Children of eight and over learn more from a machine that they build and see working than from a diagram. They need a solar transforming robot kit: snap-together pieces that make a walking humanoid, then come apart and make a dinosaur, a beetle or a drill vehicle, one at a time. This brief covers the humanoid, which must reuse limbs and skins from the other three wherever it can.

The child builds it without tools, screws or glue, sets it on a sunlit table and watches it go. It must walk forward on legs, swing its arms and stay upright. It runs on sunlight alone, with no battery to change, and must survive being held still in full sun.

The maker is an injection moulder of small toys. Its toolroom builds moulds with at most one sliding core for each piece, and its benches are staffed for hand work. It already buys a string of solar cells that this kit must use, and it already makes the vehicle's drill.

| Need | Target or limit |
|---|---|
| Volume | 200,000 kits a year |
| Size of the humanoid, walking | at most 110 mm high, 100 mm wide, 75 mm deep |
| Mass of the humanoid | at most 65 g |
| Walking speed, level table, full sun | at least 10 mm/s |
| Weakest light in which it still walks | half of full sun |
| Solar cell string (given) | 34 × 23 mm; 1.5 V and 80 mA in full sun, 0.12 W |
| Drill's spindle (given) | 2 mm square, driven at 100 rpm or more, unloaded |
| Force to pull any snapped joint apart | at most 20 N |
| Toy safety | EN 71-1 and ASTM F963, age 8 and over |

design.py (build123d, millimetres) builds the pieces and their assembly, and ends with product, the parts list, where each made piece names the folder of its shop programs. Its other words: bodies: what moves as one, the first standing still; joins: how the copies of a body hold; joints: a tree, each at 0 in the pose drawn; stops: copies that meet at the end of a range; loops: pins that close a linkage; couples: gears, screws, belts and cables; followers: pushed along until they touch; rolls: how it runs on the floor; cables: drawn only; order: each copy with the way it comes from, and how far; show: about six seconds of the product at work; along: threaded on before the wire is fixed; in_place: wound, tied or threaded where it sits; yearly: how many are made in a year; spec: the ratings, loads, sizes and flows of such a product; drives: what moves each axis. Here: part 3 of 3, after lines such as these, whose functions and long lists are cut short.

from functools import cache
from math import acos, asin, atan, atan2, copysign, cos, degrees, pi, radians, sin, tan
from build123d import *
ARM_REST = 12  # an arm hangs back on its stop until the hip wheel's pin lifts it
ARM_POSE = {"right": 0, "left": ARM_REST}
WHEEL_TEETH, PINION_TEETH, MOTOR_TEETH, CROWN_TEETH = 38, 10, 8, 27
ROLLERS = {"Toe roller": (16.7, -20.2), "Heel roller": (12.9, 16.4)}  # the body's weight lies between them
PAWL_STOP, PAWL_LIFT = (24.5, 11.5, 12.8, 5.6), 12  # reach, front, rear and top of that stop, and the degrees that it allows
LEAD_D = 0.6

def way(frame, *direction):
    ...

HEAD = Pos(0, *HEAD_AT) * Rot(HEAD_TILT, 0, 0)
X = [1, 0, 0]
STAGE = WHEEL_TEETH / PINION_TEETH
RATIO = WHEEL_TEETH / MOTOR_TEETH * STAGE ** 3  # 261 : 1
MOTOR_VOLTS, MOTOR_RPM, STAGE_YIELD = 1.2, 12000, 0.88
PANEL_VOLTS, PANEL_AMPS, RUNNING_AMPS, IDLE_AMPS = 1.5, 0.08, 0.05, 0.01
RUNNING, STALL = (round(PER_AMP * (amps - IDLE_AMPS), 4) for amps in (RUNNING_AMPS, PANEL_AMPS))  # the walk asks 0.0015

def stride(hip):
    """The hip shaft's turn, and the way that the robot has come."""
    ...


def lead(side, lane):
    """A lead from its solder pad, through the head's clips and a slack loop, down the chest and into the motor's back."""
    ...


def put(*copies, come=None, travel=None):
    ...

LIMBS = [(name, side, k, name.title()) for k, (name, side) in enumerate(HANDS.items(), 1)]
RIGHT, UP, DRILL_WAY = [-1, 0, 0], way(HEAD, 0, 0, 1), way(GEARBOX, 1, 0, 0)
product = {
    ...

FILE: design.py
    "couples": [
        {"follows": "third gear", "drive": "hip", "ratio": -STAGE, "between": ["Yellow gear-3", "White gear-1"]},
        {"follows": "second gear", "drive": "third gear", "ratio": -STAGE, "between": ["Yellow gear-2", "Yellow gear-3"]},
        {"follows": "first gear", "drive": "second gear", "ratio": -STAGE, "between": ["Yellow gear-1", "Yellow gear-2"]},
        {"follows": "motor", "drive": "first gear", "ratio": -WHEEL_TEETH / MOTOR_TEETH, "between": ["Motor pinion-1", "Yellow gear-1"]},
        {"follows": "short shaft", "drive": "third gear", "ratio": -1 / STAGE, "between": ["White gear-2", "Yellow gear-3"]},
        {"follows": "drill take-off", "drive": "short shaft", "ratio": CROWN_TEETH / PINION_TEETH, "between": ["Drill pinion-1", "Crown gear-1"]},
    ],
    "followers": [follower for name, side, k, Name in LIMBS for follower in (
        {"joint": f"{name} pawl", "between": [f"Pawl-{k}", f"Lower wheel-{k}"], "toward": 1},
        {"joint": f"{name} shoulder", "between": [f"{Name} arm-1", f"{Name} hip wheel-1"], "toward": 1})],
    "stops": [stop for name, side, k, Name in LIMBS for stop in (
        {"joint": f"{name} pawl", "at": -PAWL_LIFT, "between": [f"Pawl-{k}", f"{Name} foot-1"]},
        {"joint": f"{name} shoulder", "at": ARM_REST - ARM_POSE[name], "between": [f"{Name} arm-1", f"Shoulder-{k}"]})],
    "rolls": {"along": [0, -1, 0], "wheels": [wheel for name, side, k, Name in LIMBS for wheel in ([f"{name} wheel", f"Lower wheel-{k}"], *[[f"{name} {roller.lower()}", f"{roller}-{k}"] for roller in ROLLERS])]},
    "drives": [{"joint": "hip", "by": ["Motor-1", "Motor shaft-1"], "rated": RUNNING, "peak": STALL, "speed": round(MOTOR_RPM * 6 / RATIO), "brake": False}],
    # One rail: the solar cell gives 1.5 V and 80 mA in full sun, through the panel board's two pads.
    # The red and the black lead take it straight to the motor (50 mA running; stalled, the panel holds it to 80 mA, so no fuse is needed). There is no driver, switch or sensor: shade stops it.
    # Red goes on the plus pad. Only a clockwise motor lets the hip wheels' pins lift the arms; the other way round they lock against the arms' stops.
    "cables": [{"d": LEAD_D, "finish": finish, "through": lead(side, side * 0.35)} for side, finish in ((1, "red plastic"), (-1, "black plastic"))],
    "order": [
        # The kit's motor comes wired to the panel. It is fed through the head's window and its leads are wedged in the rib; the head lies on the bench beside the gearbox until it goes on.
        {"group": "panel", "steps": [put("Panel board-1"), put("Solar cell-1", come=UP, travel=5), {"put": ["Panel resin-1"], "in_place": "poured"}]},
        {"group": "head", "steps": [put("Head-1"), put("Foam pad-1", "Foam pad-2", come=UP, travel=8), put("@panel", come=UP, travel=8)]},
        put("Motor half-1"),
        {"group": "motor", "steps": [put("Motor-1", "Motor shaft-1"), put("Motor pinion-1", come=RIGHT, travel=6)]},
        put("@motor", come=RIGHT, travel=16),
        put("Wire guide-1", come=RIGHT, travel=8),
        put("Round shaft-1", "Round shaft-2", come=RIGHT, travel=18),
        {"group": "long shaft", "steps": [put("Long shaft-1"), put("White gear-1", come=RIGHT, travel=23)]},
        {"group": "short shaft", "steps": [put("Short shaft-1"), put("White gear-2", come=X, travel=9)]},
        put("@long shaft", come=RIGHT, travel=26),
        put("@short shaft", come=RIGHT, travel=18),
        *[put(f"Yellow gear-{k}", come=RIGHT, travel=22) for k in (3, 2, 1)],
        {"group": "drill shaft", "steps": [put("Drill shaft-1"), put("Drill pinion-1", come=[-v for v in DRILL_WAY], travel=6), put("Drill coupling-1", come=DRILL_WAY, travel=8)]},
        put("@drill shaft", come=RIGHT, travel=20),
        put("Crown gear-1", come=RIGHT, travel=16),
        put("Cover half-1", come=RIGHT, travel=22),
        *[step for name, side, k, Name in LIMBS for step in (
            put(f"Crank disc-{k}", come=[side, 0, 0], travel=12),
            {"group": f"{name} leg", "steps": [
                put(f"{Name} foot-1"),
                put(f"Toe roller-{k}", f"Heel roller-{k}", come=[0, 0, -1], travel=10),
                put(f"Leg link-{k}", come=[side, 0, 0], travel=24)]},
            put(f"@{name} leg", come=[side, 0, 0], travel=22),
            put(f"Leg stay-{k}", come=[side, 0, 0], travel=16),
            put(f"Pawl-{k}", come=[side, 0, 0], travel=9),
            put(f"Lower wheel-{k}", come=[side, 0, 0], travel=14),
            put(f"{Name} hip wheel-1", come=[side, 0, 0], travel=18),
            put(f"Shoulder-{k}", come=[side, 0, 0], travel=12))],
        put("Neck-1", come=UP, travel=10),
        put("Face block-1", come=way(HEAD, 0, -1, 0), travel=12),
        *[put(f"{Name} jaw-1", come=[side, 0, 0], travel=20) for name, side, k, Name in LIMBS],
        put("@head", come=UP, travel=16),
        *[step for name, side, k, Name in LIMBS for step in (
            {"group": f"{name} arm", "steps": [put(f"{Name} arm-1"), put(f"Hand-{k}", come=[side, 0, 0], travel=12)]},
            put(f"@{name} arm", come=[side, 0, 0], travel=14))],
    ],
    "show": [{"move": stride(hip), "seconds": 0.17, "steady": True} for hip in range(30, 1081, 30)],
    "spec": {"grams": 55, "volts": PANEL_VOLTS, "watts": PANEL_VOLTS * PANEL_AMPS, "loads": [{"joint": "hip", "newton_metres": STALL}]},
}
